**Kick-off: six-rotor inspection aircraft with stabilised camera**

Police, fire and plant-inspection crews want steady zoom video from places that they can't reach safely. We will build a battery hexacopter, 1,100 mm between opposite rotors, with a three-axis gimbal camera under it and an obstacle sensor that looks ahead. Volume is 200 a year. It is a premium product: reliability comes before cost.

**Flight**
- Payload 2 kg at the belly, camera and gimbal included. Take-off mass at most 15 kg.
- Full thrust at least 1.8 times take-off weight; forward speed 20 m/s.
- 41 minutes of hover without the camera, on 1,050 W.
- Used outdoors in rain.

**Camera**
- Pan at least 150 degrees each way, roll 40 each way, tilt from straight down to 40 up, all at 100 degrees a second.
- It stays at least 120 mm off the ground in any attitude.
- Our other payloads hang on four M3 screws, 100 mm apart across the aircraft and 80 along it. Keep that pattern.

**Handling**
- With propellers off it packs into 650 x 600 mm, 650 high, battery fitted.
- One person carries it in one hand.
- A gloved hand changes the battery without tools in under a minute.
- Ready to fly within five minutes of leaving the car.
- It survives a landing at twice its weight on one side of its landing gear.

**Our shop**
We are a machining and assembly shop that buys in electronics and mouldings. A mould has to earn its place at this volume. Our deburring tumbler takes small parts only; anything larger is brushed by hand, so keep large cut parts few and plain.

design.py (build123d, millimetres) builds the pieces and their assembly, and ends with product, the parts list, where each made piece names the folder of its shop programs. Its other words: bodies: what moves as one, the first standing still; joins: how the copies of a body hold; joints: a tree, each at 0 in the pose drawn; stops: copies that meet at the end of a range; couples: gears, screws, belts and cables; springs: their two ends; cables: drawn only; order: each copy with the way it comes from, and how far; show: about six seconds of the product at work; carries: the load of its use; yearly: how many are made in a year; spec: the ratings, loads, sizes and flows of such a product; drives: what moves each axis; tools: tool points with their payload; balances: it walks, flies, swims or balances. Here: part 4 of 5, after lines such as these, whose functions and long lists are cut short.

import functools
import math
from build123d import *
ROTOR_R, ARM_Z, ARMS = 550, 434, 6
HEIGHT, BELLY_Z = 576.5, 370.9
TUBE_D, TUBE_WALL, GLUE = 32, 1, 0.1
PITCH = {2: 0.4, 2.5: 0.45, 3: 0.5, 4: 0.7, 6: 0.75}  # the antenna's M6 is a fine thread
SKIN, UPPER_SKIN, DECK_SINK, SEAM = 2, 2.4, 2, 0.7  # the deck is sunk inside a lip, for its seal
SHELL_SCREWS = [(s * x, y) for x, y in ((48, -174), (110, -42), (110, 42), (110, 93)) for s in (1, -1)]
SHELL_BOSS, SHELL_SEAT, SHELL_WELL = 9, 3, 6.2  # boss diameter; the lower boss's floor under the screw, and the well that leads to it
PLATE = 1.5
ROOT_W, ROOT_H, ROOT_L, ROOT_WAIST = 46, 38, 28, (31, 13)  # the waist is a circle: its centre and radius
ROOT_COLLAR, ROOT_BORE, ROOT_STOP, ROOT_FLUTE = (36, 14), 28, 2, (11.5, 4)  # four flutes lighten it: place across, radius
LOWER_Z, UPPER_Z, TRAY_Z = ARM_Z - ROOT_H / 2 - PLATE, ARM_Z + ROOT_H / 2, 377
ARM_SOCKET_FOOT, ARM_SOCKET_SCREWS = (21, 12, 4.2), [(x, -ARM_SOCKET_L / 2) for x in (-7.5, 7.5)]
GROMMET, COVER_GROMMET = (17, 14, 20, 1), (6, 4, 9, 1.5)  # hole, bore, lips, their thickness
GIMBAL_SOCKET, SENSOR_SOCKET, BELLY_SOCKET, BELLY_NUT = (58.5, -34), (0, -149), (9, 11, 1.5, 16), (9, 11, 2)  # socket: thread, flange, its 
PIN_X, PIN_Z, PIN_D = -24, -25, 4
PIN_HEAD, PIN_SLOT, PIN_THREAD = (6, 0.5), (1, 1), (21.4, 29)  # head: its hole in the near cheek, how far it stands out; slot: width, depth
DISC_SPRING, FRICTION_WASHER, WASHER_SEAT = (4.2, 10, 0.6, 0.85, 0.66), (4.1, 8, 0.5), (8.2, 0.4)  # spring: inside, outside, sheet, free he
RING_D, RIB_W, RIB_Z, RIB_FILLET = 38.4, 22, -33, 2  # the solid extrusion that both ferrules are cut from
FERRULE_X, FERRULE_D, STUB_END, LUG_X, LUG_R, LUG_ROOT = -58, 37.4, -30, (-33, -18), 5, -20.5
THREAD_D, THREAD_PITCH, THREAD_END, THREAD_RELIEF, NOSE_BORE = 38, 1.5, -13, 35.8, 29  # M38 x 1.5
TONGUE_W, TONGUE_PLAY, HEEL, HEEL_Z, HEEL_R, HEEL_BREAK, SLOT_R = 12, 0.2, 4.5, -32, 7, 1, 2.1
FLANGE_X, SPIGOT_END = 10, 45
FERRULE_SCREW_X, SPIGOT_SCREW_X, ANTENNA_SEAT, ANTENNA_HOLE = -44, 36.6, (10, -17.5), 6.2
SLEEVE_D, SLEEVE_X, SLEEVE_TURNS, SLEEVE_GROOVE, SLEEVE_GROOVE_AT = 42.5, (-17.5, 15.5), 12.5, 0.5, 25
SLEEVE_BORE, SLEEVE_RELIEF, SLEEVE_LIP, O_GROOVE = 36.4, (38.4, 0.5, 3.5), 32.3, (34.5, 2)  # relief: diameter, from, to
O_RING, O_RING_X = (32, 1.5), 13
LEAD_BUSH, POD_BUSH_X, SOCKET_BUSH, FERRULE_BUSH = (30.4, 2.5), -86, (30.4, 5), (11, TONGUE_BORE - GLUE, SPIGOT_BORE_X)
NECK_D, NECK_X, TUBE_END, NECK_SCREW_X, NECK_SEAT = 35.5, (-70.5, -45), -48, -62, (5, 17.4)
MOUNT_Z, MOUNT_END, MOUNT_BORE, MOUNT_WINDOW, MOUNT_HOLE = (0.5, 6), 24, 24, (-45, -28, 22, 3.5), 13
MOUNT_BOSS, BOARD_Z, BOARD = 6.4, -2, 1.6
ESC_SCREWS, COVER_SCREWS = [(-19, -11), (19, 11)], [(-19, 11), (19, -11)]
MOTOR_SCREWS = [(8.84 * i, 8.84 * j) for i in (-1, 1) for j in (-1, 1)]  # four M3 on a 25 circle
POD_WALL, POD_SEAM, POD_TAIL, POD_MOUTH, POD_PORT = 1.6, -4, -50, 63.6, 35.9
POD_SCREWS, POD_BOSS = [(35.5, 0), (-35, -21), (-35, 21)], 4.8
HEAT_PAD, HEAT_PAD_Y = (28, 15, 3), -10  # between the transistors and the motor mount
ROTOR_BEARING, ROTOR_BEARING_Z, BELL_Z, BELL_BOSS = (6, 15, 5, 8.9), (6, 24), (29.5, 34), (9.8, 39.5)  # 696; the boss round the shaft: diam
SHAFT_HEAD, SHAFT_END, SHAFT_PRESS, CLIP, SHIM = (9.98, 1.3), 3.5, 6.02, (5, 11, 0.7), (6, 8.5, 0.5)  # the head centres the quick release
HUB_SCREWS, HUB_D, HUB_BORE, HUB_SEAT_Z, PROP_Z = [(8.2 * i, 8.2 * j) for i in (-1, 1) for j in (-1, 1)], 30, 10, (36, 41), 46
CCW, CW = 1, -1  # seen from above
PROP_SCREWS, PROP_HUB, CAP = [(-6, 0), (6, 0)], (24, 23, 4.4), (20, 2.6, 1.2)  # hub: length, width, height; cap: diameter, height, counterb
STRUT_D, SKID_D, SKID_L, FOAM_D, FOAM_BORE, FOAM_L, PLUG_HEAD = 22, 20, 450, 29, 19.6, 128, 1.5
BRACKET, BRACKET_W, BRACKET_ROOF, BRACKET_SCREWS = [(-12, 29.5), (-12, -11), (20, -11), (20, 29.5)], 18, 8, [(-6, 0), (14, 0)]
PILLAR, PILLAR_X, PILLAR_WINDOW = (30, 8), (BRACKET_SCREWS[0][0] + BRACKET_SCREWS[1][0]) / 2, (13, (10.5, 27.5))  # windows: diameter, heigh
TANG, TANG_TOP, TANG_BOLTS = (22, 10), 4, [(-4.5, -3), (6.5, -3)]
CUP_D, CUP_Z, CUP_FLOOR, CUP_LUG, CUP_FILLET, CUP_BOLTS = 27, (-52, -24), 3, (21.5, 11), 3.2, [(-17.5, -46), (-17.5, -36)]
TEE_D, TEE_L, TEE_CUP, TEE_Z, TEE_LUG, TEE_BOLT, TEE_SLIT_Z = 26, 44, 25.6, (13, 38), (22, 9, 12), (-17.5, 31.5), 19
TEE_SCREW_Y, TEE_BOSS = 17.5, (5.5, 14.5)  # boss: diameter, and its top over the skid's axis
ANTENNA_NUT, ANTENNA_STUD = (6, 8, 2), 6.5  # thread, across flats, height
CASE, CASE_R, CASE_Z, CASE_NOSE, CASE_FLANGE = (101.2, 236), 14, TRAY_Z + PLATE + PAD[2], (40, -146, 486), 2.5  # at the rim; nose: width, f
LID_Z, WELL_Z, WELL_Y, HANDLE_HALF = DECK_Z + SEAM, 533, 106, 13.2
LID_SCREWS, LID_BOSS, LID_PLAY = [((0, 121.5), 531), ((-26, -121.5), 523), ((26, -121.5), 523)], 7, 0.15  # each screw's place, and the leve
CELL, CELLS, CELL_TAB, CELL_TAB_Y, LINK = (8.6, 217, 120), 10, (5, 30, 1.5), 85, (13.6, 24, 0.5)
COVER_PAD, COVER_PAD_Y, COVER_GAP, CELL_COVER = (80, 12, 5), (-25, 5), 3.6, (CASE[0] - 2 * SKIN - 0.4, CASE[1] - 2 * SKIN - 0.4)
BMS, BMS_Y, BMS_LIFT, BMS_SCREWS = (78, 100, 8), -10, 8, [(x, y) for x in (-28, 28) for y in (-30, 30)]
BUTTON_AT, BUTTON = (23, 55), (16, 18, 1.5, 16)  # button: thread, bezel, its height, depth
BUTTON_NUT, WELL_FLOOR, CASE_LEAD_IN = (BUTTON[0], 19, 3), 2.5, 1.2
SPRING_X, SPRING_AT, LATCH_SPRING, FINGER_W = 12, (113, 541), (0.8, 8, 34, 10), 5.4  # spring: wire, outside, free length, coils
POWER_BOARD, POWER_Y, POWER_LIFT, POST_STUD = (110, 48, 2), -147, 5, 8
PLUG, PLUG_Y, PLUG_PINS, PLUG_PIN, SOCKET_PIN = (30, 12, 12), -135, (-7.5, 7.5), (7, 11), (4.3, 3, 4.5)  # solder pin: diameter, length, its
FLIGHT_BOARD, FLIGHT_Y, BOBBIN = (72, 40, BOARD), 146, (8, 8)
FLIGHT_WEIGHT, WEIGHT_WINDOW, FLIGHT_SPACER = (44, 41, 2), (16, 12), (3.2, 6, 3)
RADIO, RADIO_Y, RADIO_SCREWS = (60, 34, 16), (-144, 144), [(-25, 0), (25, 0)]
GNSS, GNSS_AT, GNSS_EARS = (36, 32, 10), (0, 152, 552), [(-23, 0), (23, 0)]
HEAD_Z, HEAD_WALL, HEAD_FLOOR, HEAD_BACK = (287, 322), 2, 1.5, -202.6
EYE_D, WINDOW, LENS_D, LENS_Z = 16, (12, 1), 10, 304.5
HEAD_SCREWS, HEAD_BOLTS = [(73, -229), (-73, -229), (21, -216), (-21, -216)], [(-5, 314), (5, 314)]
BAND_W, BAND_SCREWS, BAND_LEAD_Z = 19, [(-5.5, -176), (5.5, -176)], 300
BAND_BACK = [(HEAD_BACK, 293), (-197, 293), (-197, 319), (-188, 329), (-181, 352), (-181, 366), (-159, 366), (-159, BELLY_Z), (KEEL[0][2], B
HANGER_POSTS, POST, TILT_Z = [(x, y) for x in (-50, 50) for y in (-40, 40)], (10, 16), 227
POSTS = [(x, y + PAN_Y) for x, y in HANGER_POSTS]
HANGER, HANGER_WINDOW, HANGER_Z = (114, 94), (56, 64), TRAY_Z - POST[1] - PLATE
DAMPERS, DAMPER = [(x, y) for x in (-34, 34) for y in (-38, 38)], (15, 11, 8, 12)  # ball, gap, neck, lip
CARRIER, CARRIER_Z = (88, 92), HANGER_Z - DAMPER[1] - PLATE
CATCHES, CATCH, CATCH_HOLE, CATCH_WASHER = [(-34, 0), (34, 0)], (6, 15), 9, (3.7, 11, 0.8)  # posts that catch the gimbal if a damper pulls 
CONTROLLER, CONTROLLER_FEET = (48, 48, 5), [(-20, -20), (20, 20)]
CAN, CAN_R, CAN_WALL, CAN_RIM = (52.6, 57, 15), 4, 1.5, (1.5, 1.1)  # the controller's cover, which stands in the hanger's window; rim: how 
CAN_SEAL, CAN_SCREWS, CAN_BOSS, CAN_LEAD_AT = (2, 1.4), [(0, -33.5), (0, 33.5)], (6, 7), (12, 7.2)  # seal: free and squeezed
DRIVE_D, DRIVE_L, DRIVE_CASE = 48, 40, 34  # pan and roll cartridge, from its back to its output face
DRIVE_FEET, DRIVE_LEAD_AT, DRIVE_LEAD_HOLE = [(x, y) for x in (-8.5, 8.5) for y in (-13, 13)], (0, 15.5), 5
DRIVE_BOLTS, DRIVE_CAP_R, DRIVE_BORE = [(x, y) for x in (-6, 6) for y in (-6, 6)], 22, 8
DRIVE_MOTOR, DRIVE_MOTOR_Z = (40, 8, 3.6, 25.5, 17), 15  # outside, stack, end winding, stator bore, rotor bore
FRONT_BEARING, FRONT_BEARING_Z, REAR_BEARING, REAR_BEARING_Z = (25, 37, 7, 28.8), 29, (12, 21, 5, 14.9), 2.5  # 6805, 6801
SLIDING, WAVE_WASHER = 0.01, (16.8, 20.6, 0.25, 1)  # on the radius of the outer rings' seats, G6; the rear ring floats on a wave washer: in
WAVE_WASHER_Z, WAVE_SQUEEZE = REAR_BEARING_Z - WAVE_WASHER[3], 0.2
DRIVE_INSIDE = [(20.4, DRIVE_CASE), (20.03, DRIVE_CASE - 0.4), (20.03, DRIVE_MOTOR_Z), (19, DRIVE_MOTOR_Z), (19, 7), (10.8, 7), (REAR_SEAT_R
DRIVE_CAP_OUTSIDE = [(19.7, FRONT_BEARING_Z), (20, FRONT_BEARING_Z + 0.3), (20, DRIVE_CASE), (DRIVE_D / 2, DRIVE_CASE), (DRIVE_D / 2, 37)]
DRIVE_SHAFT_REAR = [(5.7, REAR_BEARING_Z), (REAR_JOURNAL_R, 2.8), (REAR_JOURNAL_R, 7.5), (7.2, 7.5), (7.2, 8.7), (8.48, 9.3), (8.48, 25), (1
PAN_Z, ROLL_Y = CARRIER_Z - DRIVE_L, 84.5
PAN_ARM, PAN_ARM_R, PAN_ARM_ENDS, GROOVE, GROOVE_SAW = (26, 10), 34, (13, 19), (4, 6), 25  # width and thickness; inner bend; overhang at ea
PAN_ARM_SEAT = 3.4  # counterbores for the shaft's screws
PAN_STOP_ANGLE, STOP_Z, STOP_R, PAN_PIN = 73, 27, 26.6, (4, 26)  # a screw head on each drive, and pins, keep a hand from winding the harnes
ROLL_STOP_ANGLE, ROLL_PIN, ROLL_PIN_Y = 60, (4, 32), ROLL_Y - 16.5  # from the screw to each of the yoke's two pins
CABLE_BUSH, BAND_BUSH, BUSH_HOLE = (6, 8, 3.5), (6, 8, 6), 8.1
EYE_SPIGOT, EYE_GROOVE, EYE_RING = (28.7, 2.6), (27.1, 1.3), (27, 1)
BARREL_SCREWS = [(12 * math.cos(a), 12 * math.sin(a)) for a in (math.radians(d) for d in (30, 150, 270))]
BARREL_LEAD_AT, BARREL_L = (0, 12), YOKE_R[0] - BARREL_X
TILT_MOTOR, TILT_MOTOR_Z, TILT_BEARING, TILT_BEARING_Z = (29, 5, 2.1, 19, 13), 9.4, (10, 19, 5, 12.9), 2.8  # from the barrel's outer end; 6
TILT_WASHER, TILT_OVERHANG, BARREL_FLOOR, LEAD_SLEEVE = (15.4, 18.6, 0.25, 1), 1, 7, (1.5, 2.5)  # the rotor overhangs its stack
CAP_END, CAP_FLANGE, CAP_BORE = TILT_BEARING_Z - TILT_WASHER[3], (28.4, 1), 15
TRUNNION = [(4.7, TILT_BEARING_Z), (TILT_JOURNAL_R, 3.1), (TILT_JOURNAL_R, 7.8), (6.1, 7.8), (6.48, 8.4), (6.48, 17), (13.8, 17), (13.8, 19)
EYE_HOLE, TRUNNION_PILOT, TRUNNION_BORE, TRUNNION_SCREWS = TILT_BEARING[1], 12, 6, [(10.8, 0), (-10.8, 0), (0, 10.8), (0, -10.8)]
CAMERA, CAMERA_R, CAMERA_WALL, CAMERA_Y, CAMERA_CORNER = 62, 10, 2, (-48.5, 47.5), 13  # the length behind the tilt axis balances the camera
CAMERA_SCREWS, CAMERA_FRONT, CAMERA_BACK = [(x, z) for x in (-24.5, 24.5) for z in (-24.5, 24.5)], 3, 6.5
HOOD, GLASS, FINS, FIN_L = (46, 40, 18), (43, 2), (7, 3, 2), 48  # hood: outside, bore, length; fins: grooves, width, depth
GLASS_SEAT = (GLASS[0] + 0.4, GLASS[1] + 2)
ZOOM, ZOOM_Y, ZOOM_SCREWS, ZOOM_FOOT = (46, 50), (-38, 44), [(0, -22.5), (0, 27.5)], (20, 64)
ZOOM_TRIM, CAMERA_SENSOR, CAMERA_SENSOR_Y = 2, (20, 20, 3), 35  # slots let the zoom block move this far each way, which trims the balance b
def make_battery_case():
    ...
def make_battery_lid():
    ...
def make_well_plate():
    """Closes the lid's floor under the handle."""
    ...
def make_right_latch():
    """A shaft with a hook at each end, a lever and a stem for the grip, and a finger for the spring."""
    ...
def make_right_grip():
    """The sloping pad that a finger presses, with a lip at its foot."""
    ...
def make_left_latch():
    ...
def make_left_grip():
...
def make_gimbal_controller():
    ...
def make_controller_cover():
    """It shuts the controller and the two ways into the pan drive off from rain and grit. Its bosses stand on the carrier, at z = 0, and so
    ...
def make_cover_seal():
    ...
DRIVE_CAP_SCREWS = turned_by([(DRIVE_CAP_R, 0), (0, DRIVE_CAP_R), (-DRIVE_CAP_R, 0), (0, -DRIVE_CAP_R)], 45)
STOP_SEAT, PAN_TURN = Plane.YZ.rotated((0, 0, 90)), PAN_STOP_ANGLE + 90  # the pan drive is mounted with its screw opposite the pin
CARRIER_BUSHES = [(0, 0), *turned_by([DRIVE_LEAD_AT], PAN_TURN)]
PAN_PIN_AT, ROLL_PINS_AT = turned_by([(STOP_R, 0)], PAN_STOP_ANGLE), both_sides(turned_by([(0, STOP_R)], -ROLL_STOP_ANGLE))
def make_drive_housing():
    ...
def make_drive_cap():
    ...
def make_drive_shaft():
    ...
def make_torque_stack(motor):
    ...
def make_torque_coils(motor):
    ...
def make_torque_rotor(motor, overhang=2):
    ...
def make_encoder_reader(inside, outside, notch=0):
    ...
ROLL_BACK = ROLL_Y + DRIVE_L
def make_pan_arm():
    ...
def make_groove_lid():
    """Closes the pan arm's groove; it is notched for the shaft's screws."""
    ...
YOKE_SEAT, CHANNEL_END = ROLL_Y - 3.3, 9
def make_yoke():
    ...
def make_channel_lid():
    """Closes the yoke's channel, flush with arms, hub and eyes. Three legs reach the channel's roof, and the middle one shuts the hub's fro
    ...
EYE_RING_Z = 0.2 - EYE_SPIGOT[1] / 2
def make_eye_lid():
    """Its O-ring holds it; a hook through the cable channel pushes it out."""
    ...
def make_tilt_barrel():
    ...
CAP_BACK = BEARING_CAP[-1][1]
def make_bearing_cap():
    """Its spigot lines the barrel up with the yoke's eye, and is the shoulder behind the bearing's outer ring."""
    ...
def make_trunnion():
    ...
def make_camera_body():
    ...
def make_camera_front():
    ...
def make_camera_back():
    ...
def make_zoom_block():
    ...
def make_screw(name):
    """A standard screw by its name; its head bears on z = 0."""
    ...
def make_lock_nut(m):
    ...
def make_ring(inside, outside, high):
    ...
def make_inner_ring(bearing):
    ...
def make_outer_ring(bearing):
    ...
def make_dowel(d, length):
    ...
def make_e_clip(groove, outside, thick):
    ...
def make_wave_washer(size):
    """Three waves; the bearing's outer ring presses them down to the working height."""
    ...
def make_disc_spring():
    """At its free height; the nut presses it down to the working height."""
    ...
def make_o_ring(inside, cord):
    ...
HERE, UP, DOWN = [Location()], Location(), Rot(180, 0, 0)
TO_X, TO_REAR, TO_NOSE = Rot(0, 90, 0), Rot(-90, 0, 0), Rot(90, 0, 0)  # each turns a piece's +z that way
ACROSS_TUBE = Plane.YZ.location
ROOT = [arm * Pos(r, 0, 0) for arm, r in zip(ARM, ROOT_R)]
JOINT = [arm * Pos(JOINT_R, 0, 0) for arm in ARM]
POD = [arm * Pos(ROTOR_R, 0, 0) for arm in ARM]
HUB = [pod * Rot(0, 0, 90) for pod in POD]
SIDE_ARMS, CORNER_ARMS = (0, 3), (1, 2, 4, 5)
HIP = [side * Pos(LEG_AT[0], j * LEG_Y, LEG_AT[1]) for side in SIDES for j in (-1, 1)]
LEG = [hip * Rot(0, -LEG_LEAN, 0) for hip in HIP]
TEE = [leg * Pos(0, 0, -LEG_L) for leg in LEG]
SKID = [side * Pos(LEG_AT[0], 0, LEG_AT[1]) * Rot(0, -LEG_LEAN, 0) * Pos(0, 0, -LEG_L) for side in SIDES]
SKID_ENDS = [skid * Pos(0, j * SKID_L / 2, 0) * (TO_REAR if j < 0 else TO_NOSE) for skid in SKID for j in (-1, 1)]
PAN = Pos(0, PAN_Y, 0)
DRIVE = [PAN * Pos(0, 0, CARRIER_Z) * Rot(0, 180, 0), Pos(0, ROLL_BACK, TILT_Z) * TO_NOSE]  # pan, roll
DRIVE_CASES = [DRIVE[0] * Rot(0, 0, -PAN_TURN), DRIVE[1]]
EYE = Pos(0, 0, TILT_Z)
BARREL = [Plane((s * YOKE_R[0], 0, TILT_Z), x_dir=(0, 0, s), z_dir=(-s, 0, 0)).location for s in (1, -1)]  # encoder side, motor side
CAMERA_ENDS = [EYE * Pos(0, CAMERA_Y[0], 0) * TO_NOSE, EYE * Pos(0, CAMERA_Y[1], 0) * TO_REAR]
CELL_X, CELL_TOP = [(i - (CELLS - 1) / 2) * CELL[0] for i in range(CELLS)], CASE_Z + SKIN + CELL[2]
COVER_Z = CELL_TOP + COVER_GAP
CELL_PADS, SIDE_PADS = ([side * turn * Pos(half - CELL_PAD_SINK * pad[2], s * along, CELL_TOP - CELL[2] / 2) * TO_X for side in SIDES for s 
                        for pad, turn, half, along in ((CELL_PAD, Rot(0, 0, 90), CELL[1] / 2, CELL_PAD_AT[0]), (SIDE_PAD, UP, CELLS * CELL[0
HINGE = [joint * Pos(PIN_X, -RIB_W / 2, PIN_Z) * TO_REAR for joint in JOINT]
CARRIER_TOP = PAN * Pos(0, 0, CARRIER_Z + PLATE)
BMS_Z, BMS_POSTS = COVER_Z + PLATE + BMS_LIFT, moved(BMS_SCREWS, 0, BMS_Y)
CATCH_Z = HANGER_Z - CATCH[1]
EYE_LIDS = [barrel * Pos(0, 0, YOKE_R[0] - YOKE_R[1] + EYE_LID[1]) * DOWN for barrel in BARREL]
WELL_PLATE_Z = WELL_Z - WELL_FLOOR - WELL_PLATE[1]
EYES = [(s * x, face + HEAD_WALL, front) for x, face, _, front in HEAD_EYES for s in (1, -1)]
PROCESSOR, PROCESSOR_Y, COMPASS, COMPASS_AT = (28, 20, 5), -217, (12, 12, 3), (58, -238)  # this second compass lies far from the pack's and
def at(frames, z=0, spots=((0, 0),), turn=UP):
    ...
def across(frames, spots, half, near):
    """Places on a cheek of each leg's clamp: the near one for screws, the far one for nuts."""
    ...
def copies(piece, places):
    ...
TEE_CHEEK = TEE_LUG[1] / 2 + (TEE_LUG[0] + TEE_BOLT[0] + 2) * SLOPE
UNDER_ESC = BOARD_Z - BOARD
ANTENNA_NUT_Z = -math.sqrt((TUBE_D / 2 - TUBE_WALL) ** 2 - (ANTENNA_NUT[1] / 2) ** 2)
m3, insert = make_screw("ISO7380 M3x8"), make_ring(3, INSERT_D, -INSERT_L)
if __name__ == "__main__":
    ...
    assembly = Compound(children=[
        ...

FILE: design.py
        *copies(make_flight_board(), [Pos(0, FLIGHT_Y, FLIGHT_Z)]),  # Flight controller
        *copies(make_board_post(*BOBBIN), at(HERE, UPPER_TOP, BOARD_POSTS[4:])),  # Board damper
        *copies(make_flight_weight(), [Pos(0, FLIGHT_Y, WEIGHT_Z)]),  # Flight weight
        *copies(make_ring(*FLIGHT_SPACER), at(HERE, FLIGHT_Z - FLIGHT_SPACER[2], BOARD_POSTS[4:])),  # Flight spacer
        *copies(make_screw("ISO7380 M3x10"), at(HERE, FLIGHT_TOP, BOARD_POSTS[4:])),  # Flight screw
        *copies(make_lock_nut(3), at(HERE, UPPER_Z, BOARD_POSTS, DOWN)),  # Board nut
        *copies(make_screw("ISO7380 M3x5"), at(HERE, POWER_TOP, BOARD_POSTS[:4])),  # Board screw
        *copies(make_radio(), [Pos(0, RADIO_Y[0], LOWER_Z + PLATE)]),  # Video radio
        *copies(make_radio(), [Pos(0, RADIO_Y[1], LOWER_Z + PLATE)]),  # Data radio
        *copies(make_screw("ISO7380 M3x6"), at(HERE, LOWER_Z, RADIO_HOLES, DOWN)),  # Radio screw
        *copies(make_satellite_receiver(), [Pos(GNSS_AT)]),  # Satellite receiver
        *copies(make_screw("TAPPING 2.9x9.5"), at([Pos(GNSS_AT)], -BOARD, GNSS_EARS, DOWN)),  # Receiver screw
        *copies(make_antenna(), at([JOINT[k] for k in SIDE_ARMS], ANTENNA_SEAT[1], [(FERRULE_SCREW_X, 0)])),  # Antenna
        *copies(make_panel_nut(*ANTENNA_NUT), at([JOINT[k] for k in SIDE_ARMS], ANTENNA_NUT_Z, [(FERRULE_SCREW_X, 0)])),  # Antenna nut

        *copies(make_battery_case(), HERE),  # Battery case
        *copies(make_battery_lid(), HERE),  # Battery lid
        *copies(insert, [Pos(*spot, z) * DOWN for spot, z in LID_SCREWS]),  # Lid insert
        *copies(make_screw("ISO4762 M3x8"), [Pos(*spot, z - SHELL_SEAT) * DOWN for spot, z in LID_SCREWS]),  # Lid screw
        *copies(make_well_plate(), at(HERE, WELL_PLATE_Z)),  # Well plate
        *copies(make_cell(), at(HERE, CASE_Z + SKIN, [(x, 0) for x in CELL_X])),  # Cell
        *copies(make_cell_link(), at(HERE, CELL_TOP + CELL_TAB[2], [(x + CELL[0] / 2, (-1) ** i * CELL_TAB_Y) for i, x in enumerate(CELL_X[:-1])])),  # Cell link
        *copies(make_cell_pad(), CELL_PADS),  # Cell pad
        *copies(make_side_pad(), SIDE_PADS),  # Side pad
        *copies(make_cover_pad(), at(HERE, CELL_TOP + (COVER_GAP - COVER_PAD[2]) / 2, [(0, y) for y in COVER_PAD_Y])),  # Cover pad
        *copies(make_cell_cover(), at(HERE, COVER_Z)),  # Cell cover
        *copies(make_ring(3, 6, BMS_LIFT), at(HERE, COVER_Z + PLATE, BMS_POSTS)),  # Manager spacer
        *copies(make_screw("ISO7380 M3x5"), at(HERE, COVER_Z, BMS_POSTS, DOWN)),  # Cell cover screw
        *copies(make_battery_manager(), [Pos(0, BMS_Y, BMS_Z)]),  # Battery manager
        *copies(make_screw("ISO7380 M3x5"), at(HERE, BMS_Z + BOARD, BMS_POSTS)),  # Manager screw
        *copies(make_battery_plug(), [Pos(0, PLUG_Y, PLUG_Z)]),  # Battery plug
        *copies(make_button(), at(HERE, WELL_Z, [BUTTON_AT])),  # Power button
        *copies(make_panel_nut(*BUTTON_NUT), at(HERE, WELL_PLATE_Z, [BUTTON_AT], DOWN * Rot(0, 0, 30))),  # Button nut
        *copies(make_right_latch(), HERE),  # Right latch
        *copies(make_left_latch(), HERE),  # Left latch
        *copies(make_right_grip(), HERE),  # Right grip
        *copies(make_left_grip(), HERE),  # Left grip
        *copies(make_latch_spring(), [Pos(-SPRING_X, *SPRING_AT) * TO_X]),  # Latch spring

        *copies(make_stub(0), [ROOT[k] * Pos(ROOT_STOP, 0, 0) for k in SIDE_ARMS]),  # Side stub
        *copies(make_stub(1), [ROOT[k] * Pos(ROOT_STOP, 0, 0) for k in CORNER_ARMS]),  # Corner stub
        *copies(make_fixed_ferrule(), JOINT),  # Fixed ferrule
        *copies(make_screw("ISO4026 M3x4"), at(JOINT, FERRULE_D / 2, [(FERRULE_SCREW_X, 0)])),  # Stub screw
        *copies(make_hinge_pin(), HINGE),  # Hinge pin
        *copies(make_ring(*FRICTION_WASHER), at(HINGE, PIN_SHOULDER + TONGUE_W - WASHER_SEAT[1])),  # Friction washer
        *copies(make_disc_spring(), at(HINGE, RIB_W)),  # Disc spring
        *copies(make_lock_nut(4), at(HINGE, RIB_W + DISC_SPRING[4])),  # Hinge nut
        *copies(make_socket_bush(), at(JOINT, 0, [(STUB_END - SOCKET_BUSH[1], 0)], ACROSS_TUBE)),  # Socket bush
        *copies(make_arm_ferrule(), JOINT),  # Arm ferrule
        *copies(make_ring(*FERRULE_BUSH), at(JOINT, turn=ACROSS_TUBE)),  # Ferrule bush
        *copies(make_lock_sleeve(), [joint * Rot(90 + SLEEVE_GROOVE_AT * (1 if k in (2, 3, 4) else -1), 0, 0) for k, joint in enumerate(JOINT)]),  # Lock sleeve
        *copies(make_o_ring(*O_RING), at(JOINT, 0, [(O_RING_X, 0)], TO_X)),  # Sleeve ring
        *copies(make_arm_tube(), at(JOINT, 0, [(FLANGE_X, 0)])),  # Arm tube
        *copies(make_screw("ISO7380 M2.5x4"), at(JOINT, -TUBE_D / 2, [(SPIGOT_SCREW_X, 0)], DOWN)),  # Spigot screw
        *copies(make_lead_bush(), at(POD, 0, [(POD_BUSH_X, 0)], ACROSS_TUBE)),  # Lead bush
        *copies(make_motor_mount(), POD),  # Motor mount
        *copies(make_screw("ISO7380 M2.5x4"), at(POD, NECK_SEAT[1], [(NECK_SCREW_X, 0)])),  # Neck screw
        *copies(make_speed_board(), at(POD, BOARD_Z, turn=DOWN)),  # Speed controller
        *copies(make_heat_pad(), at(POD, BOARD_Z, [(0, HEAT_PAD_Y)])),  # Heat pad
        *copies(make_feed_seal(), POD),  # Feed seal
        *copies(make_phase_seal(), POD),  # Phase seal
        *copies(m3, at(POD, UNDER_ESC, ESC_SCREWS, DOWN)),  # Controller screw
        *copies(make_pod_shell(), POD),  # Pod shell
        *copies(make_pod_cover(), POD),  # Pod cover
        *copies(make_screw("ISO7380 M3x10"), at(POD, UNDER_ESC - COVER_SEAT, COVER_SCREWS, DOWN)),  # Cover screw
        *copies(make_screw("TAPPING 2.2x9.5"), at(POD, POD_SEAM - COVER_SEAT, POD_SCREWS, DOWN)),  # Pod screw

        *copies(make_motor_base(), POD),  # Motor base
        *copies(make_screw("ISO7380 M3x10"), at(POD, MOUNT_Z[0], MOTOR_SCREWS, DOWN)),  # Motor screw
        *copies(make_motor_stack(), POD),  # Motor stator
        *copies(make_motor_coils(), POD),  # Motor windings
        *copies(make_outer_ring(ROTOR_BEARING), [pod * Pos(0, 0, z) for pod in POD for z in ROTOR_BEARING_Z]),  # Rotor bearing outer ring
        *copies(make_inner_ring(ROTOR_BEARING), [pod * Pos(0, 0, z) for pod in POD for z in ROTOR_BEARING_Z]),  # Rotor bearing inner ring
        *copies(make_motor_bell(), HUB),  # Motor bell
        *copies(make_magnet_ring(), HUB),  # Magnet ring
        *copies(make_motor_shaft(), HUB),  # Motor shaft
        *copies(make_ring(*SHIM), at(HUB, BELL_Z[0] - SHIM[2])),  # Shaft shim
        *copies(make_e_clip(*CLIP), at(HUB, CLIP_Z)),  # Shaft clip
        *copies(make_hub_seat(CCW), HUB[0::2]),  # Hub seat CCW
        *copies(make_hub_seat(CW), HUB[1::2]),  # Hub seat CW
        *copies(make_hub_claw(CCW), HUB[0::2]),  # Hub claw CCW
        *copies(make_hub_claw(CW), HUB[1::2]),  # Hub claw CW
        *copies(make_screw("ISO4762 M3x6"), at(HUB, HUB_SEAT_Z[0], HUB_SCREWS)),  # Hub screw
        *copies(make_propeller(CCW), at(HUB[0::2], PROP_Z)),  # Propeller CCW
        *copies(make_propeller(CW), at(HUB[1::2], PROP_Z)),  # Propeller CW
        *copies(make_propeller_cap(), at(HUB, PROP_Z + PROP_HUB[2])),  # Propeller cap
        *copies(make_screw("ISO7380 M3x10"), at(HUB, PROP_Z + PROP_HUB[2] + CAP[1] - CAP[2], PROP_SCREWS)),  # Propeller screw

        *copies(make_leg_bracket(), HIP),  # Leg bracket
        *copies(make_leg_pillar(), at(HIP, BRACKET[0][1] + PLATE, [(PILLAR_X, 0)])),  # Leg pillar
        *copies(make_screw("ISO4762 M4x50"), at(HIP, BRACKET[0][1] + ROOT_H + 2 * PLATE, BRACKET_SCREWS)),  # Bracket screw
        *copies(make_leg_socket(), LEG),  # Leg socket
        *copies(make_screw("ISO7380 M4x25"), across(LEG, TANG_BOLTS, BRACKET_W / 2, 1)),  # Leg bolt
        *copies(make_lock_nut(4), across(LEG, TANG_BOLTS, BRACKET_W / 2, -1)),  # Leg nut
        *copies(make_screw("ISO4762 M3x16"), across(LEG, CUP_BOLTS, CUP_LUG[1] / 2, 1)),  # Socket bolt
        *copies(make_lock_nut(3), across(LEG, CUP_BOLTS, CUP_LUG[1] / 2, -1)),  # Socket nut
        *copies(make_carbon_tube(STRUT_D, STRUT_L), at(LEG, CUP_Z[1] - CUP_FLOOR, turn=TO_X)),  # Strut
        *copies(make_skid_tee(), TEE),  # Skid tee
        *copies(make_screw("ISO4762 M3x14"), across(TEE, [TEE_BOLT], TEE_CHEEK, 1)),  # Tee bolt
        *copies(make_lock_nut(3), across(TEE, [TEE_BOLT], TEE_CHEEK, -1)),  # Tee nut
        *copies(make_skid_tube(), at(SKID, 0, [(0, -SKID_TUBE_L / 2)], Rot(0, 0, 90))),  # Skid tube
        *copies(make_screw("TAPPING 2.2x9.5"), at(TEE, TEE_BOSS[1], TEE_SCREWS)),  # Skid screw
        *copies(make_skid_foam(), SKID_ENDS),  # Skid foam
        *copies(make_skid_plug(), SKID_ENDS),  # Skid plug

        *copies(make_sensor_band(), HERE),  # Sensor band
        *copies(insert, at(HERE, BELLY_Z, BAND_SCREWS, DOWN)),  # Keel insert
        *copies(make_screw("ISO7380 M3x10"), at(HERE, BAND_BACK[5][1], BAND_SCREWS, DOWN)),  # Band screw
        *copies(make_ring(*BAND_BUSH), [Pos(0, HEAD_BACK, BAND_LEAD_Z) * TO_REAR]),  # Band bush
        *copies(make_sensor_housing(), HERE),  # Sensor housing
        *copies(insert, [Pos(x, HEAD_BACK, z) * TO_REAR for x, z in HEAD_BOLTS]),  # Sensor insert
        *copies(make_screw("ISO7380 M3x10"), [Pos(x, BAND_BACK[1][0], z) * TO_REAR for x, z in HEAD_BOLTS]),  # Sensor screw
        *copies(make_sensor((14, 10, 14), [0], 19), [Pos(x, wall, LENS_Z) for x, wall, _ in EYES[:2]]),  # Stereo camera
        *copies(make_sensor((30, 12, 14), [x for x, _, _ in EYES[2:]], 12), [Pos(0, EYES[2][1], LENS_Z)]),  # Rangefinder
        *copies(make_ring(0, *WINDOW), [Pos(x, front + WINDOW[1] + 1, LENS_Z) * TO_NOSE for x, _, front in EYES]),  # Sensor window
        *copies(make_sensor_floor(), at(HERE, HEAD_Z[0])),  # Sensor floor
        *copies(make_module(PROCESSOR, [(0, 0, 12, 12)]), [Pos(0, PROCESSOR_Y, HEAD_Z[0] + HEAD_FLOOR)]),  # Vision processor
        *copies(make_module(COMPASS, [(0, 0, 4, 4)]), [Pos(*COMPASS_AT, HEAD_Z[0] + HEAD_FLOOR)]),  # Compass
        *copies(make_screw("TAPPING 2.2x9.5"), at(HERE, HEAD_Z[0], HEAD_SCREWS, DOWN)),  # Floor screw

        *copies(make_ring(3, *POST), at(HERE, TRAY_Z - POST[1], POSTS)),  # Payload post
        *copies(m3, at(HERE, TRAY_Z + PLATE, POSTS)),  # Post screw
        *copies(make_hanger_plate(), at([PAN], HANGER_Z)),  # Hanger plate
        *copies(m3, at(HERE, HANGER_Z, POSTS, DOWN)),  # Hanger screw
        *copies(make_damper(), at([PAN], CARRIER_Z + PLATE, DAMPERS)),  # Damper ball
        *copies(make_carrier_plate(), at([PAN], CARRIER_Z)),  # Carrier plate
        *copies(make_ring(3, *CATCH), at([PAN], CATCH_Z, CATCHES)),  # Catch post
        *copies(m3, at([PAN], HANGER_Z + PLATE, CATCHES)),  # Catch screw
        *copies(make_ring(*CATCH_WASHER), at([PAN], CATCH_Z, CATCHES, DOWN)),  # Catch washer
        *copies(make_screw("ISO7380 M3x6"), at([PAN], CATCH_Z - CATCH_WASHER[2], CATCHES, DOWN)),  # Washer screw
        *copies(make_gimbal_controller(), [CARRIER_TOP]),  # Gimbal controller
        *copies(make_controller_cover(), [CARRIER_TOP]),  # Controller cover
        *copies(make_cover_seal(), [CARRIER_TOP]),  # Cover seal
        *copies(make_grommet(COVER_GROMMET), [CARRIER_TOP * Pos(CAN_LEAD_AT[0], -CAN[1] / 2, CAN_LEAD_AT[1]) * TO_REAR]),  # Cover grommet
        *copies(make_screw("TAPPING 2.2x6.5"), at([PAN], CARRIER_Z, CAN_SCREWS, DOWN)),  # Gimbal cover screw
        *copies(make_screw("ISO7380 M3x6"), at([PAN], CARRIER_Z, CONTROLLER_FEET, DOWN)),  # Carrier screw
        *copies(make_drive_housing(), DRIVE_CASES),  # Drive housing
        *copies(m3, at(DRIVE_CASES[:1], -PLATE, DRIVE_FEET, DOWN)),  # Pan drive screw
        *copies(make_screw("ISO7380 M3x16"), at(DRIVE[1:], -PAN_ARM[1], DRIVE_FEET, DOWN)),  # Roll drive screw
        *copies(make_screw("ISO4762 M2.5x4"), [drive * STOP_SEAT.location * Pos(0, STOP_Z, DRIVE_D / 2) for drive in DRIVE_CASES]),  # Stop screw
        *copies(make_drive_cap(), DRIVE_CASES),  # Drive cap
        *copies(make_screw("ISO4762 M2x8"), at(DRIVE_CASES, DRIVE_CAP_OUTSIDE[-1][1], DRIVE_CAP_SCREWS)),  # Cap screw
        *copies(make_drive_shaft(), DRIVE),  # Drive shaft

        *copies(make_torque_stack(DRIVE_MOTOR), at(DRIVE, DRIVE_MOTOR_Z)),  # Drive stator
        *copies(make_torque_coils(DRIVE_MOTOR), at(DRIVE, DRIVE_MOTOR_Z)),  # Drive windings
        *copies(make_torque_rotor(DRIVE_MOTOR), at(DRIVE, DRIVE_MOTOR_Z)),  # Drive rotor
        *copies(make_outer_ring(FRONT_BEARING), at(DRIVE, FRONT_BEARING_Z)),  # Front bearing outer ring
        *copies(make_inner_ring(FRONT_BEARING), at(DRIVE, FRONT_BEARING_Z)),  # Front bearing inner ring
        *copies(make_outer_ring(REAR_BEARING), at(DRIVE, REAR_BEARING_Z)),  # Rear bearing outer ring
        *copies(make_inner_ring(REAR_BEARING), at(DRIVE, REAR_BEARING_Z)),  # Rear bearing inner ring
        *copies(make_wave_washer(WAVE_WASHER), at(DRIVE, WAVE_WASHER_Z)),  # Wave washer
        *copies(make_encoder_reader(22, 37, 13), at(DRIVE_CASES, DRIVE_INSIDE[4][1])),  # Drive encoder reader
        *copies(make_ring(DRIVE_MOTOR[4], 25, 2), at(DRIVE, DRIVE_SHAFT_REAR[5][1])),  # Drive encoder ring
        *copies(make_pan_arm(), at([PAN], PAN_Z)),  # Pan arm
        *copies(make_groove_lid(), at([PAN], PAN_Z)),  # Groove lid
        *copies(make_screw("ISO4762 M3x12"), at(DRIVE[:1], DRIVE_L + PAN_ARM[1] - PAN_ARM_SEAT, DRIVE_BOLTS)),  # Pan arm screw
        *copies(make_dowel(*PAN_PIN), at([PAN], PAN_Z - PAN_ARM[1], PAN_PIN_AT)),  # Stop pin
        *copies(make_ring(*CABLE_BUSH), [PAN * Pos(0, 0, PAN_Z) * DOWN, Pos(0, ROLL_Y, TILT_Z) * TO_NOSE, *at([PAN], CARRIER_Z, CARRIER_BUSHES)]),  # Cable bush
        *copies(make_yoke(), [EYE]),  # Yoke
        *copies(make_channel_lid(), [EYE]),  # Channel lid
        *copies(make_screw("ISO4762 M3x8"), at(DRIVE[1:], ROLL_BACK - YOKE_SEAT, DRIVE_BOLTS)),  # Yoke screw
        *copies(make_dowel(*ROLL_PIN), [EYE * Pos(x, ROLL_PIN_Y, z) * TO_REAR for x, z in ROLL_PINS_AT]),  # Roll stop pin
        *copies(make_tilt_barrel(), BARREL),  # Tilt barrel
        *copies(make_bearing_cap(), BARREL),  # Bearing cap
        *copies(make_wave_washer(TILT_WASHER), at(BARREL[:1], CAP_END)),  # Tilt wave washer
        *copies(make_ring(*TILT_WASHER[:2], TILT_WASHER[3]), at(BARREL[1:], CAP_END)),  # Tilt shim
        *copies(make_ring(*LEAD_SLEEVE, BARREL_FLOOR - CAP_BACK), at(BARREL, CAP_BACK, [BARREL_LEAD_AT])),  # Lead sleeve
        *copies(make_screw("ISO4762 M2x8"), at(BARREL, CAP_BACK, BARREL_SCREWS, DOWN)),  # Barrel screw
        *copies(make_eye_lid(), EYE_LIDS),  # Eye lid
        *copies(make_o_ring(*EYE_RING), at(EYE_LIDS, EYE_RING_Z)),  # Eye ring
        *copies(make_outer_ring(TILT_BEARING), at(BARREL, TILT_BEARING_Z)),  # Tilt bearing outer ring
        *copies(make_inner_ring(TILT_BEARING), at(BARREL, TILT_BEARING_Z)),  # Tilt bearing inner ring
        *copies(make_torque_stack(TILT_MOTOR), at(BARREL[1:], TILT_MOTOR_Z)),  # Tilt stator
        *copies(make_torque_coils(TILT_MOTOR), at(BARREL[1:], TILT_MOTOR_Z)),  # Tilt windings
        *copies(make_torque_rotor(TILT_MOTOR, TILT_OVERHANG), at(BARREL[1:], TILT_MOTOR_Z)),  # Tilt rotor
        *copies(make_encoder_reader(20, 26.6), at(BARREL[:1], BARREL_FLOOR)),  # Tilt encoder reader
        *copies(make_ring(TILT_MOTOR[4], 24, 2), at(BARREL[:1], TILT_MOTOR_Z)),  # Tilt encoder ring
        *copies(make_trunnion(), BARREL),  # Trunnion
        *copies(make_screw("ISO10642 M2x4"), at(BARREL, TRUNNION[6][1], TRUNNION_SCREWS, DOWN)),  # Trunnion screw
        *copies(make_camera_body(), [EYE]),  # Camera body
        *copies(make_zoom_block(), [EYE]),  # Zoom block
        *copies(make_screw("ISO7380 M3x6"), at([EYE], -CAMERA / 2, ZOOM_SCREWS, DOWN)),  # Zoom screw
        *copies(make_camera_front(), CAMERA_ENDS[:1]),  # Camera front
        *copies(make_ring(0, *GLASS), at(CAMERA_ENDS[:1], CAMERA_FRONT + HOOD[2] - GLASS_SEAT[1])),  # Camera window
        *copies(make_screw("ISO10642 M2.5x8"), at(CAMERA_ENDS[:1], CAMERA_FRONT, CAMERA_SCREWS)),  # Front screw
        *copies(make_camera_back(), CAMERA_ENDS[1:]),  # Camera back
        *copies(make_module(CAMERA_SENSOR, [(0, 0, 8, 8)]), at([EYE], CAMERA / 2 - CAMERA_WALL, [(0, CAMERA_SENSOR_Y)], DOWN)),  # Camera inertial sensor
        *copies(make_screw("ISO10642 M2.5x12"), at(CAMERA_ENDS[1:], CAMERA_BACK, CAMERA_SCREWS)),  # Back screw
    ])


# ---------------------------------------------------------------- The product

def xyz(frame, x=0, y=0, z=0):
    return [round(v, 3) for v in (frame * Pos(x, y, z)).position]


def way(frame, x=0, y=0, z=0):
    return [round(v, 5) for v in (frame * Pos(x, y, z)).position - frame.position]


def lot(name, each=1, k=0):
    """The copies of a piece that belong to arm, leg or drive k, which has `each` of them."""
    return [f"{name}-{k * each + i + 1}" for i in range(each)]


def one(name, k=0):
    return f"{name}-{k + 1}"


def each_of(k, *names):
    return [one(name, k) for name in names]


def made(folder, material, finish, **more):
    return {"folder": folder, "material": material, "finish": finish, **more}


def bought(name, material, finish, grams, **more):
    return {"bought": name, "material": material, "finish": finish, "grams": grams, **more}


def thread(d, z0, z1, spots=((0, 0),), male=False, pitch=None):
    return [{"male": male, "d": d, "pitch": pitch or PITCH[d], "from": [x, y, z0], "to": [x, y, z1]} for x, y in spots]


def sleeve_thread(male, x0, x1):
    return [{"male": male, "d": THREAD_D, "pitch": THREAD_PITCH, "from": [x0, 0, 0], "to": [x1, 0, 0]}]


ALU, STRONG_ALU, LAMINATE, NYLON, FILLED = "aluminium 6061-T6", "aluminium 7075-T6", "phenolic laminate", "PA12", "PA6-GF30"
ANODISED, DARK_ANODISED, BLACK_ANODISED = "#505053 anodised aluminium", "#39393b anodised aluminium", "#242426 anodised aluminium"
SHELL_GREY, BLACK_PAINT, CARBON, BLACK, PCB = "#39393b paint", "#242426 paint", "#232325 plastic", "#1c1c1e plastic", "#1d6b3a plastic"
SCREWS = {
    "ISO7380 M2.5x4": ["Spigot screw", "Neck screw"], "ISO7380 M2.5x5": ["Socket screw"],
    "ISO7380 M3x5": ["Board screw", "Manager screw", "Cell cover screw"], "ISO7380 M3x6": ["Carrier screw", "Zoom screw", "Radio screw", "Washer screw"],
    "ISO7380 M3x8": ["Spacer screw", "Tray screw", "Lower root screw", "Upper root screw", "Controller screw", "Post screw", "Hanger screw", "Pan drive screw", "Catch screw"],
    "ISO7380 M3x10": ["Cover screw", "Motor screw", "Propeller screw", "Band screw", "Sensor screw", "Flight screw"], "ISO7380 M3x12": ["Belly screw"], "ISO7380 M3x16": ["Roll drive screw"],
    "ISO7380 M4x25": ["Leg bolt"], "ISO4026 M3x4": ["Stub screw", "Root pin screw"], "ISO4762 M2x8": ["Cap screw", "Barrel screw"], "ISO4762 M2.5x4": ["Stop screw"], "ISO4762 M3x6": ["Hub screw"],
    "ISO4762 M3x8": ["Yoke screw", "Shell screw", "Lid screw"], "ISO4762 M3x12": ["Pan arm screw"], "ISO4762 M3x14": ["Tee bolt"], "ISO4762 M3x16": ["Socket bolt"], "ISO4762 M4x50": ["Bracket screw"],
    "ISO10642 M2x4": ["Trunnion screw"], "ISO10642 M2.5x8": ["Front screw"], "ISO10642 M2.5x12": ["Back screw"], "ISO10511 M3": ["Socket nut", "Tee nut", "Board nut"], "ISO10511 M4": ["Leg nut", "Hinge nut"],
    "TAPPING 2.2x6.5": ["Liner screw", "Gimbal cover screw"], "TAPPING 2.2x9.5": ["Pod screw", "Floor screw", "Skid screw"], "TAPPING 2.9x9.5": ["Receiver screw"]}
BRIGHT_SCREWS = ("Neck screw", "Stub screw")
MOTOR_STATOR, DRIVE_STATOR, TILT_STATOR = "frameless brushless stator 5510, wound, 170 rpm/V, 37 V 25 A", "frameless brushless stator 40 x 8, wound, 12 V 2 A", "frameless brushless stator 29 x 5, wound, 12 V 1.2 A"
STOP_THREAD = [xyz(STOP_SEAT.location, 0, STOP_Z, r) for r in (DRIVE_D / 2, DRIVE_INSIDE[1][0])]
HANDS = {"CCW": CCW, "CW": CW}

PIECES = {
    **{name: made(name.lower().replace(" ", "_"), material, finish) for material, finish, names in [
        (STRONG_ALU, BLACK_ANODISED, ["Lower plate", "Upper plate", "Battery tray", "Hanger plate", "Carrier plate"]),
        (LAMINATE, BLACK, ["Cell cover"]),
        ("PC-ABS", SHELL_GREY, ["Upper shell", "Lower shell", "Battery lid"]), ("PC-ABS", BLACK, ["Battery case"]), (NYLON, SHELL_GREY, ["Sensor housing"]),
        (NYLON, BLACK, ["Right latch", "Left latch", "Bay liner", "Controller cover", "Groove lid", "Channel lid"]), (NYLON, BLACK_PAINT, ["Right grip", "Left grip"]),
        ("PC-ABS", "#333335 plastic", ["Pod shell", "Pod cover"]),
        (FILLED, CARBON, ["Skid tee"]),
        (ALU, ANODISED, ["Arm root", "Motor mount", "Sensor band"]), (STRONG_ALU, ANODISED, ["Arm ferrule"]), (ALU, "aluminium", ["Leg pillar"]),
        (ALU, BLACK_ANODISED, ["Motor base", "Motor bell", "Propeller cap", "Leg bracket", "Leg socket"]),
        (ALU, DARK_ANODISED, ["Drive cap", "Drive shaft", "Pan arm", "Yoke", "Eye lid", "Tilt barrel", "Bearing cap", "Trunnion", "Camera body", "Camera front", "Camera back"]),
        ("aluminium 5052-H32", BLACK_ANODISED, ["Sensor floor", "Well plate"]), ("stainless steel 420", "stainless steel", ["Motor shaft"]), ("spring steel", "steel", ["Latch spring"]),
        ("stainless steel 304", "stainless steel", ["Flight weight"]), ("copper", "copper", ["Cell link"]), ("rubber EPDM", "black rubber", ["Battery pad", "Lead bush", "Socket bush"]),
        ("foam", "#202022 rubber", ["Skid foam", "Cell pad", "Side pad", "Cover pad", "Deck seal", "Cover seal"]), ("FR4", PCB, ["Power board", "Flight controller", "Speed controller"])] for name in names},
    "Fixed ferrule": made("fixed_ferrule", STRONG_ALU, ANODISED, threads=sleeve_thread(True, 0, THREAD_END)),
    "Drive housing": made("drive_housing", ALU, DARK_ANODISED, threads=[{"male": False, "d": 2.5, "pitch": PITCH[2.5], "from": STOP_THREAD[0], "to": STOP_THREAD[1]}]),
    "Lock sleeve": made("lock_sleeve", ALU, ANODISED, threads=sleeve_thread(False, SLEEVE_X[0], SLEEVE_RELIEF[1])),
    **{name: {"bought": size, "finish": "stainless steel" if name in BRIGHT_SCREWS else "blackened steel"} for size, names in SCREWS.items() for name in names},
    **{name: {"bought": "INSERT M3x5.7"} for name in ("Shell insert", "Keel insert", "Sensor insert", "Lid insert")},
    **{f"{name} bearing {ring} ring": {"bought": f"BEARING {size}"} for name, size in (("Rotor", 696), ("Front", 6805), ("Rear", 6801), ("Tilt", 6800)) for ring in ("outer", "inner")},
    "Hinge pin": made("hinge_pin", "stainless steel 420", "blackened steel", threads=thread(PIN_D, *PIN_THREAD[::-1], male=True)),
    "Disc spring": bought("stainless disc spring 10 x 4.2 x 0.6, 500 N", "stainless spring steel 301", "blackened steel", 0.3, flexible=True),
    "Friction washer": bought("shim washer DIN 988, 4 x 8 x 0.5", "phosphor bronze", "brass", 0.16),
    "Ferrule bush": bought("nylon cable bush 14 x 11 x 8", "PA6", BLACK, 0.52),
    "Stop pin": bought("hardened dowel pin 4 m6 x 26, ISO 8734", "stainless steel 420", "stainless steel", 2.5),
    "Roll stop pin": bought("hardened dowel pin 4 m6 x 32, ISO 8734", "stainless steel 420", "stainless steel", 3.1),
    "Wave washer": bought("bearing preload wave washer 20.6 x 16.8 x 0.25, 20 N", "spring steel", "steel", 0.2, flexible=True),
    "Tilt wave washer": bought("bearing preload wave washer 18.6 x 15.4 x 0.25, 20 N", "spring steel", "steel", 0.17, flexible=True),
    "Tilt shim": bought("shim ring 15.4 x 18.6 x 1", "stainless steel 304", "stainless steel", 0.7),
    "Lead sleeve": bought("silicone sleeving 2.5 x 1.5, cut to 10", "silicone", "black rubber", 0.04),
    "Catch washer": bought("large washer ISO 7093 M3.5, 11 x 0.8", "mild steel S235", "zinc steel", 0.5),
    "Cable bush": bought("nylon cable bush 8 x 6 x 3.5", "PA6", BLACK, 0.1),
    "Grommet": bought("open cable grommet 17 x 14, for 1.5 sheet", "rubber EPDM", "black rubber", 0.5),
    "Cover grommet": bought("open cable grommet 6 x 4, for 1.5 sheet", "rubber EPDM", "black rubber", 0.23),
    "Band bush": bought("nylon cable bush 8 x 6 x 6", "PA6", BLACK, 0.15),
    "Eye ring": {"bought": "ORING 27x1", "material": "rubber EPDM"},
    "Shaft clip": {"bought": "DIN6799 5"},
    "Shaft shim": bought("shim ring 6 x 8.5 x 0.5", "stainless steel 304", "stainless steel", 0.1),  # picked from a set of thicknesses
    "Sleeve ring": {"bought": "ORING 32x1.5", "material": "rubber EPDM"},
    "Side stub": bought("carbon tube 32 x 30, cut to 117 and drilled", "carbon fibre", CARBON, 17),
    "Corner stub": bought("carbon tube 32 x 30, cut to 68 and drilled", "carbon fibre", CARBON, 10),
    "Arm tube": bought("carbon tube 32 x 30, cut to 259 and drilled", "carbon fibre", CARBON, 39),
    "Strut": bought("carbon tube 22 x 20, cut to 353", "carbon fibre", CARBON, 36),
    "Skid tube": bought("carbon tube 20 x 18, cut to 447 and drilled", "carbon fibre", CARBON, 41),
    "Skid plug": bought("ribbed tube plug for 20 x 1", "LDPE", BLACK, 1.2),
    "Tray spacer": bought("round spacer M3 x 35, tapped", ALU, BLACK_ANODISED, 2, threads=thread(3, 0, LOWER_Z - TRAY_Z - PLATE)),
    "Payload post": bought("round spacer M3 x 16, 10 across, tapped", ALU, BLACK_ANODISED, 3.1, threads=thread(3, 0, POST[1])),
    "Catch post": bought("round spacer M3 x 15, tapped", ALU, BLACK_ANODISED, 0.9, threads=thread(3, 0, CATCH[1])),
    "Manager spacer": bought("round spacer M3 x 8, tapped", ALU, "aluminium", 0.5, threads=thread(3, 0, BMS_LIFT)),
    "Board spacer": bought("stud spacer M3 x 5", "brass C360", "brass", 1.2, threads=thread(3, 0, -POST_STUD, male=True) + thread(3, POWER_LIFT, POWER_LIFT - 4)),
    "Board damper": bought("silicone gel mount 8 x 8, M3, 0.5 N/mm", "silicone", "#d9d6cc rubber", 1.2, threads=thread(3, 0, -POST_STUD, male=True) + thread(3, BOBBIN[1], BOBBIN[1] - 4)),
    "Flight spacer": bought("plain spacer 6 x 3.2 x 3", ALU, "aluminium", 0.16),
    "Damper ball": bought("gimbal damping ball 15 mm, 800 g", "silicone", "black rubber", 1.8),
    "Motor stator": bought(MOTOR_STATOR, "electrical steel M270-35A", "steel", 78),
    "Motor windings": bought(MOTOR_STATOR, "copper", "copper", 42),
    "Magnet ring": bought("magnet ring 62 x 13, 28 poles", "mild steel S235", BLACK_PAINT, 46),
    **{f"Hub seat {name}": bought(f"keyed propeller quick release, 30 mm, {name}", ALU, BLACK_ANODISED, 6) for name in HANDS},
    **{f"Hub claw {name}": bought(f"keyed propeller quick release, 30 mm, {name}", ALU, BLACK_ANODISED, 9, threads=thread(3, PROP_Z, HUB_SEAT_Z[1], PROP_SCREWS)) for name in HANDS},
    **{f"Propeller {name}": bought(f"carbon laminate propeller 20 x 7.5, balanced, {name}", "carbon fibre", CARBON, 47) for name in HANDS},
    "Heat pad": bought("thermal gap pad 5 W/mK, 28 x 15 x 3, die-cut, self-adhesive", "silicone", "#8a8f96 rubber", 3),
    "Feed seal": bought("neutral-cure silicone potting, 0.9 ml", "silicone", "#8a8f96 rubber", 1),
    "Phase seal": bought("neutral-cure silicone potting, 0.8 ml", "silicone", "#8a8f96 rubber", 0.9),
    "Arm socket": bought("keyed locking connector, two poles of 35 A: socket with a foot and two M2.5 inserts", "PA6-GF30", BLACK, 4, threads=thread(2.5, 0, ARM_SOCKET_FOOT[2], ARM_SOCKET_SCREWS)),
    "Arm plug": bought("keyed locking connector, two poles of 35 A: plug", "PA6-GF30", BLACK, 2.5),
    "Belly socket": bought("keyed push-pull panel socket M9 x 0.5, 9-pole 2 A, screened and sealed", "brass C360", "blackened steel", 4, threads=thread(BELLY_SOCKET[0], 0, BELLY_SOCKET[3], male=True, pitch=0.5)),
    "Belly nut": bought("panel nut M9 x 0.5", "brass C360", "nickel", 0.6, threads=thread(BELLY_NUT[0], 0, BELLY_NUT[2], pitch=0.5)),
    "Gimbal plug": bought("keyed push-pull elbow plug, 9-pole 2 A, screened and sealed", "brass C360", "blackened steel", 5),
    "Sensor plug": bought("keyed push-pull plug, 9-pole 2 A, screened and sealed", "brass C360", "blackened steel", 5),
    "Drive stator": bought(DRIVE_STATOR, "electrical steel M270-35A", "steel", 28),
    "Drive windings": bought(DRIVE_STATOR, "copper", "copper", 14),
    "Drive rotor": bought("magnet ring 24.7 x 17 x 12, 14 poles", "mild steel S235", "steel", 21),
    "Tilt stator": bought(TILT_STATOR, "electrical steel M270-35A", "steel", 9),
    "Tilt windings": bought(TILT_STATOR, "copper", "copper", 5),
    "Tilt rotor": bought("magnet ring 18.2 x 13 x 7, 14 poles", "mild steel S235", "steel", 6.5),
    "Drive encoder reader": bought("absolute magnetic ring encoder 37 mm, 5 V: read board", "FR4", PCB, 3),
    "Drive encoder ring": bought("absolute magnetic ring encoder 37 mm: scale ring", "stainless steel 430", "steel", 3),
    "Tilt encoder reader": bought("absolute magnetic ring encoder 27 mm, 5 V: read board", "FR4", PCB, 2),
    "Tilt encoder ring": bought("absolute magnetic ring encoder 27 mm: scale ring", "stainless steel 430", "steel", 3),
    "Gimbal controller": bought("three-axis brushless gimbal controller, 3 A an axis, with its own 12 V 6 A step-down from 24 to 50 V", "FR4", PCB, 24, threads=thread(3, 0, CONTROLLER[2], CONTROLLER_FEET)),
    "Zoom block": bought("30x zoom block camera 12 V 5 W, 1080p, with H.265 encoder and 100BASE-T1 output", "PC", BLACK, 260, threads=thread(3, CAMERA_WALL - CAMERA / 2, CAMERA_WALL - CAMERA / 2 + 6, ZOOM_SCREWS)),
    "Camera inertial sensor": bought("inertial sensor module 5 V", "FR4", PCB, 3),
    "Camera window": bought("coated glass window 43 x 2", "glass", "clear", 7),
    "Sensor window": bought("black infrared-pass glass window 12 x 1", "glass", "#0a0a0c plastic", 0.3),
    "Stereo camera": bought("global-shutter camera module 5 V, with lens", "PC", BLACK, 8),
    "Rangefinder": bought("laser rangefinder module 5 V", "PC", BLACK, 12),
    "Vision processor": bought("stereo depth processor module 12 V 2 W, with 5 V out for its sensors", "FR4", PCB, 6),
    "Compass": bought("three-axis compass module 5 V", "FR4", PCB, 1),
    "Video radio": bought("digital video downlink radio 12 V 8 W, with 100BASE-T1 input", ALU, BLACK_ANODISED, 65, threads=thread(3, 0, 6, RADIO_SCREWS)),
    "Data radio": bought("control and telemetry radio 5 V 4 W", ALU, BLACK_ANODISED, 65, threads=thread(3, 0, 6, RADIO_SCREWS)),
    "Satellite receiver": bought("GNSS receiver with patch antenna and three-axis compass, 5 V", "FR4", PCB, 24),
    "Antenna": bought("whip antenna 88 mm, M6 x 0.75 bulkhead", "TPU", BLACK, 8, threads=thread(6, 0, ANTENNA_STUD, male=True)),
    "Antenna nut": bought("panel nut M6 x 0.75", "brass C360", "nickel", 0.4, threads=thread(6, 0, ANTENNA_NUT[2])),
    "Cell": bought("lithium polymer pouch cell 3.7 V 27 Ah", "aluminium 3003-H14", "aluminium", 445),
    "Battery manager": bought("battery management board 10S 200 A, with protection switch, fuse, shunt, thermistor and CAN", "FR4", PCB, 60),
    "Battery plug": bought("floating battery connector, two poles of 200 A and two signal contacts: plug with shrouded contacts", "PA6-GF30", "#d8a516 plastic", 14),
    "Battery socket": bought("floating battery connector, two poles of 200 A and two signal contacts: board socket with pins", "PA6-GF30", "#d8a516 plastic", 12),
    "Power button": bought("push button switch 16 mm with ring light, 48 V 1 A", "stainless steel 304", "stainless steel", 12, threads=thread(BUTTON[0], 0, -BUTTON[3], male=True, pitch=1)),
    "Button nut": bought("panel nut M16 x 1", "brass C360", "nickel", 2, threads=thread(BUTTON[0], 0, BUTTON_NUT[2], pitch=1)),
}


def handed(k, *names):
    """Every second rotor has the pieces of the other hand."""
    return each_of(k // 2, *(f"{name} {list(HANDS)[k % 2]}" for name in names))


def stub(k):
    return one("Side stub", SIDE_ARMS.index(k)) if k in SIDE_ARMS else one("Corner stub", CORNER_ARMS.index(k))


def bearing(name, k):
    return each_of(k, f"{name} bearing outer ring", f"{name} bearing inner ring")


def drive_case(k):
    return each_of(k, "Drive housing", "Stop screw", "Drive cap", "Drive stator", "Drive windings", "Drive encoder reader", "Front bearing outer ring", "Rear bearing outer ring", "Wave washer") + lot("Cap screw", 4, k)


def drive_output(k):
    return each_of(k, "Drive shaft", "Drive rotor", "Drive encoder ring", "Front bearing inner ring", "Rear bearing inner ring")


BODIES = {
    "frame": [one("Lower plate")],
    **{f"arm {k + 1}": each_of(k, "Arm ferrule", "Ferrule bush", "Friction washer", "Arm tube", "Spigot screw", "Motor mount", "Neck screw", "Speed controller", "Heat pad", "Feed seal", "Phase seal", "Lead bush")
       + each_of(k, "Pod shell", "Pod cover", "Motor base", "Motor stator", "Motor windings")
       + lot("Controller screw", 2, k) + lot("Cover screw", 2, k) + lot("Pod screw", 3, k) + lot("Motor screw", 4, k) + lot("Rotor bearing outer ring", 2, k) for k in range(ARMS)},
    **{f"sleeve {k + 1}": each_of(k, "Lock sleeve", "Sleeve ring") for k in range(ARMS)},
    **{f"rotor {k + 1}": each_of(k, "Motor bell", "Magnet ring", "Motor shaft", "Shaft shim", "Shaft clip", "Propeller cap") + handed(k, "Hub seat", "Hub claw", "Propeller")
       + lot("Rotor bearing inner ring", 2, k) + lot("Hub screw", 4, k) + lot("Propeller screw", 2, k) for k in range(ARMS)},
    "pan arm": drive_output(0) + drive_case(1) + each_of(0, "Pan arm", "Groove lid", "Stop pin", "Cable bush") + lot("Pan arm screw", 4) + lot("Roll drive screw", 4),
    "yoke": drive_output(1) + each_of(0, "Yoke", "Channel lid", "Tilt stator", "Tilt windings", "Tilt encoder reader", "Tilt wave washer", "Tilt shim") + lot("Yoke screw", 4) + lot("Tilt barrel", 2)
    + lot("Bearing cap", 2) + lot("Lead sleeve", 2) + lot("Barrel screw", 6) + lot("Eye lid", 2) + lot("Eye ring", 2) + lot("Roll stop pin", 2) + lot("Tilt bearing outer ring", 2) + [one("Cable bush", 1)],
    "camera": each_of(0, "Camera body", "Camera front", "Camera back", "Camera window", "Camera inertial sensor", "Zoom block", "Tilt rotor", "Tilt encoder ring") + lot("Trunnion", 2) + lot("Trunnion screw", 8)
    + lot("Tilt bearing inner ring", 2) + lot("Zoom screw", 2) + lot("Front screw", 4) + lot("Back screw", 4),
    "battery": each_of(0, "Battery case", "Battery lid", "Well plate", "Cell cover", "Battery manager", "Battery plug", "Power button", "Button nut", "Latch spring") + lot("Cell", CELLS)
    + lot("Cell link", CELLS - 1) + lot("Cell pad", 4) + lot("Side pad", 4) + lot("Cover pad", 2) + lot("Manager spacer", 4) + lot("Cell cover screw", 4) + lot("Manager screw", 4) + lot("Lid insert", 3) + lot("Lid screw", 3),
    "right latch": each_of(0, "Right latch", "Right grip"),
    "left latch": each_of(0, "Left latch", "Left grip"),
}


def joined(kind, base, *others):
    return [[other, base, kind] for other in others]


def arm_joins(k):
    return [*joined("glue", stub(k), *each_of(k, "Arm root", "Fixed ferrule")), *joined("glue", one("Arm tube", k), *each_of(k, "Arm ferrule", "Motor mount")),  # the cross screws are pins, set in the same epoxy
            *joined("glue", one("Arm ferrule", k), *each_of(k, "Ferrule bush", "Friction washer")), *joined("glue", one("Motor mount", k), one("Heat pad", k)),
            *joined("glue", one("Speed controller", k), *each_of(k, "Feed seal", "Phase seal")),
            *joined("press", stub(k), one("Socket bush", k)), *joined("press", one("Arm socket", k), one("Arm plug", k)), *joined("press", one("Arm tube", k), one("Lead bush", k)),
            *joined("glue", one("Motor base", k), one("Motor stator", k)), *joined("press", one("Motor base", k), *lot("Rotor bearing outer ring", 2, k)),
            *joined("glue", one("Motor bell", k), one("Magnet ring", k)), *joined("press", one("Motor bell", k), one("Motor shaft", k)), *joined("snap", one("Motor shaft", k), one("Shaft clip", k)),
            *joined("press", one("Motor shaft", k), *lot("Rotor bearing inner ring", 2, k))]  # a push fit: the bell draws off once the clip is out


def leg_joins(k):
    return [*joined("clamp", one("Strut", k), *each_of(k, "Leg socket", "Skid tee")), *joined("glue", one("Skid tube", k // 2), one("Skid tee", k)),
            *joined("press", one("Skid tube", k // 2), *each_of(k, "Skid foam", "Skid plug"))]  # the foam is stretched on, and the plug holds by its ribs


def gimbal_joins(k):
    return [*joined("glue", one("Drive housing", k), *each_of(k, "Drive stator", "Drive encoder reader")), *joined("glue", one("Drive shaft", k), *each_of(k, "Drive rotor", "Drive encoder ring")),
            *joined("glue", one("Drive cap", k), one("Front bearing outer ring", k)),  # slid in with retaining compound, so that no force goes through the balls
            *joined("press", one("Drive shaft", k), *each_of(k, "Front bearing inner ring", "Rear bearing inner ring")), *joined("press", one("Eye ring", k), one("Eye lid", k), one("Yoke")),
            *joined("glue", one("Tilt barrel", k), one("Lead sleeve", k)), *joined("press", one("Trunnion", k), one("Tilt bearing inner ring", k)),
            *joined("glue", one("Tilt barrel", k), one(("Tilt encoder reader", "Tilt stator")[k])), *joined("glue", one("Trunnion", k), one(("Tilt encoder ring", "Tilt rotor")[k]))]


INSERTS = [("Upper shell", "Shell insert", len(SHELL_SCREWS)), ("Lower shell", "Keel insert", 2), ("Sensor housing", "Sensor insert", 2), ("Battery lid", "Lid insert", len(LID_SCREWS))]
PADS = list(zip(lot("Cell pad", 4) + lot("Side pad", 4), CELL_PADS + SIDE_PADS))
PADDED_CELLS = [(name, min(range(CELLS), key=lambda i: abs(CELL_X[i] - pad.position.X))) for name, pad in PADS]
TAPED = [(one("Battery tray"), lot("Battery pad", 2)), (one("Cell cover"), lot("Cover pad", 2)), (one("Upper shell"), [one("Deck seal")]), (one("Battery case"), [one("Cell"), one("Cell", CELLS - 1)]),
         *((one("Cell", i), [name]) for name, i in PADDED_CELLS), *((one("Cell", i), [one("Cell", i + 1)]) for i in range(CELLS - 1)),
         (one("Sensor floor"), each_of(0, "Vision processor", "Compass")), (one("Camera body"), [one("Camera inertial sensor")]), (one("Carrier plate"), [one("Cover seal")])]
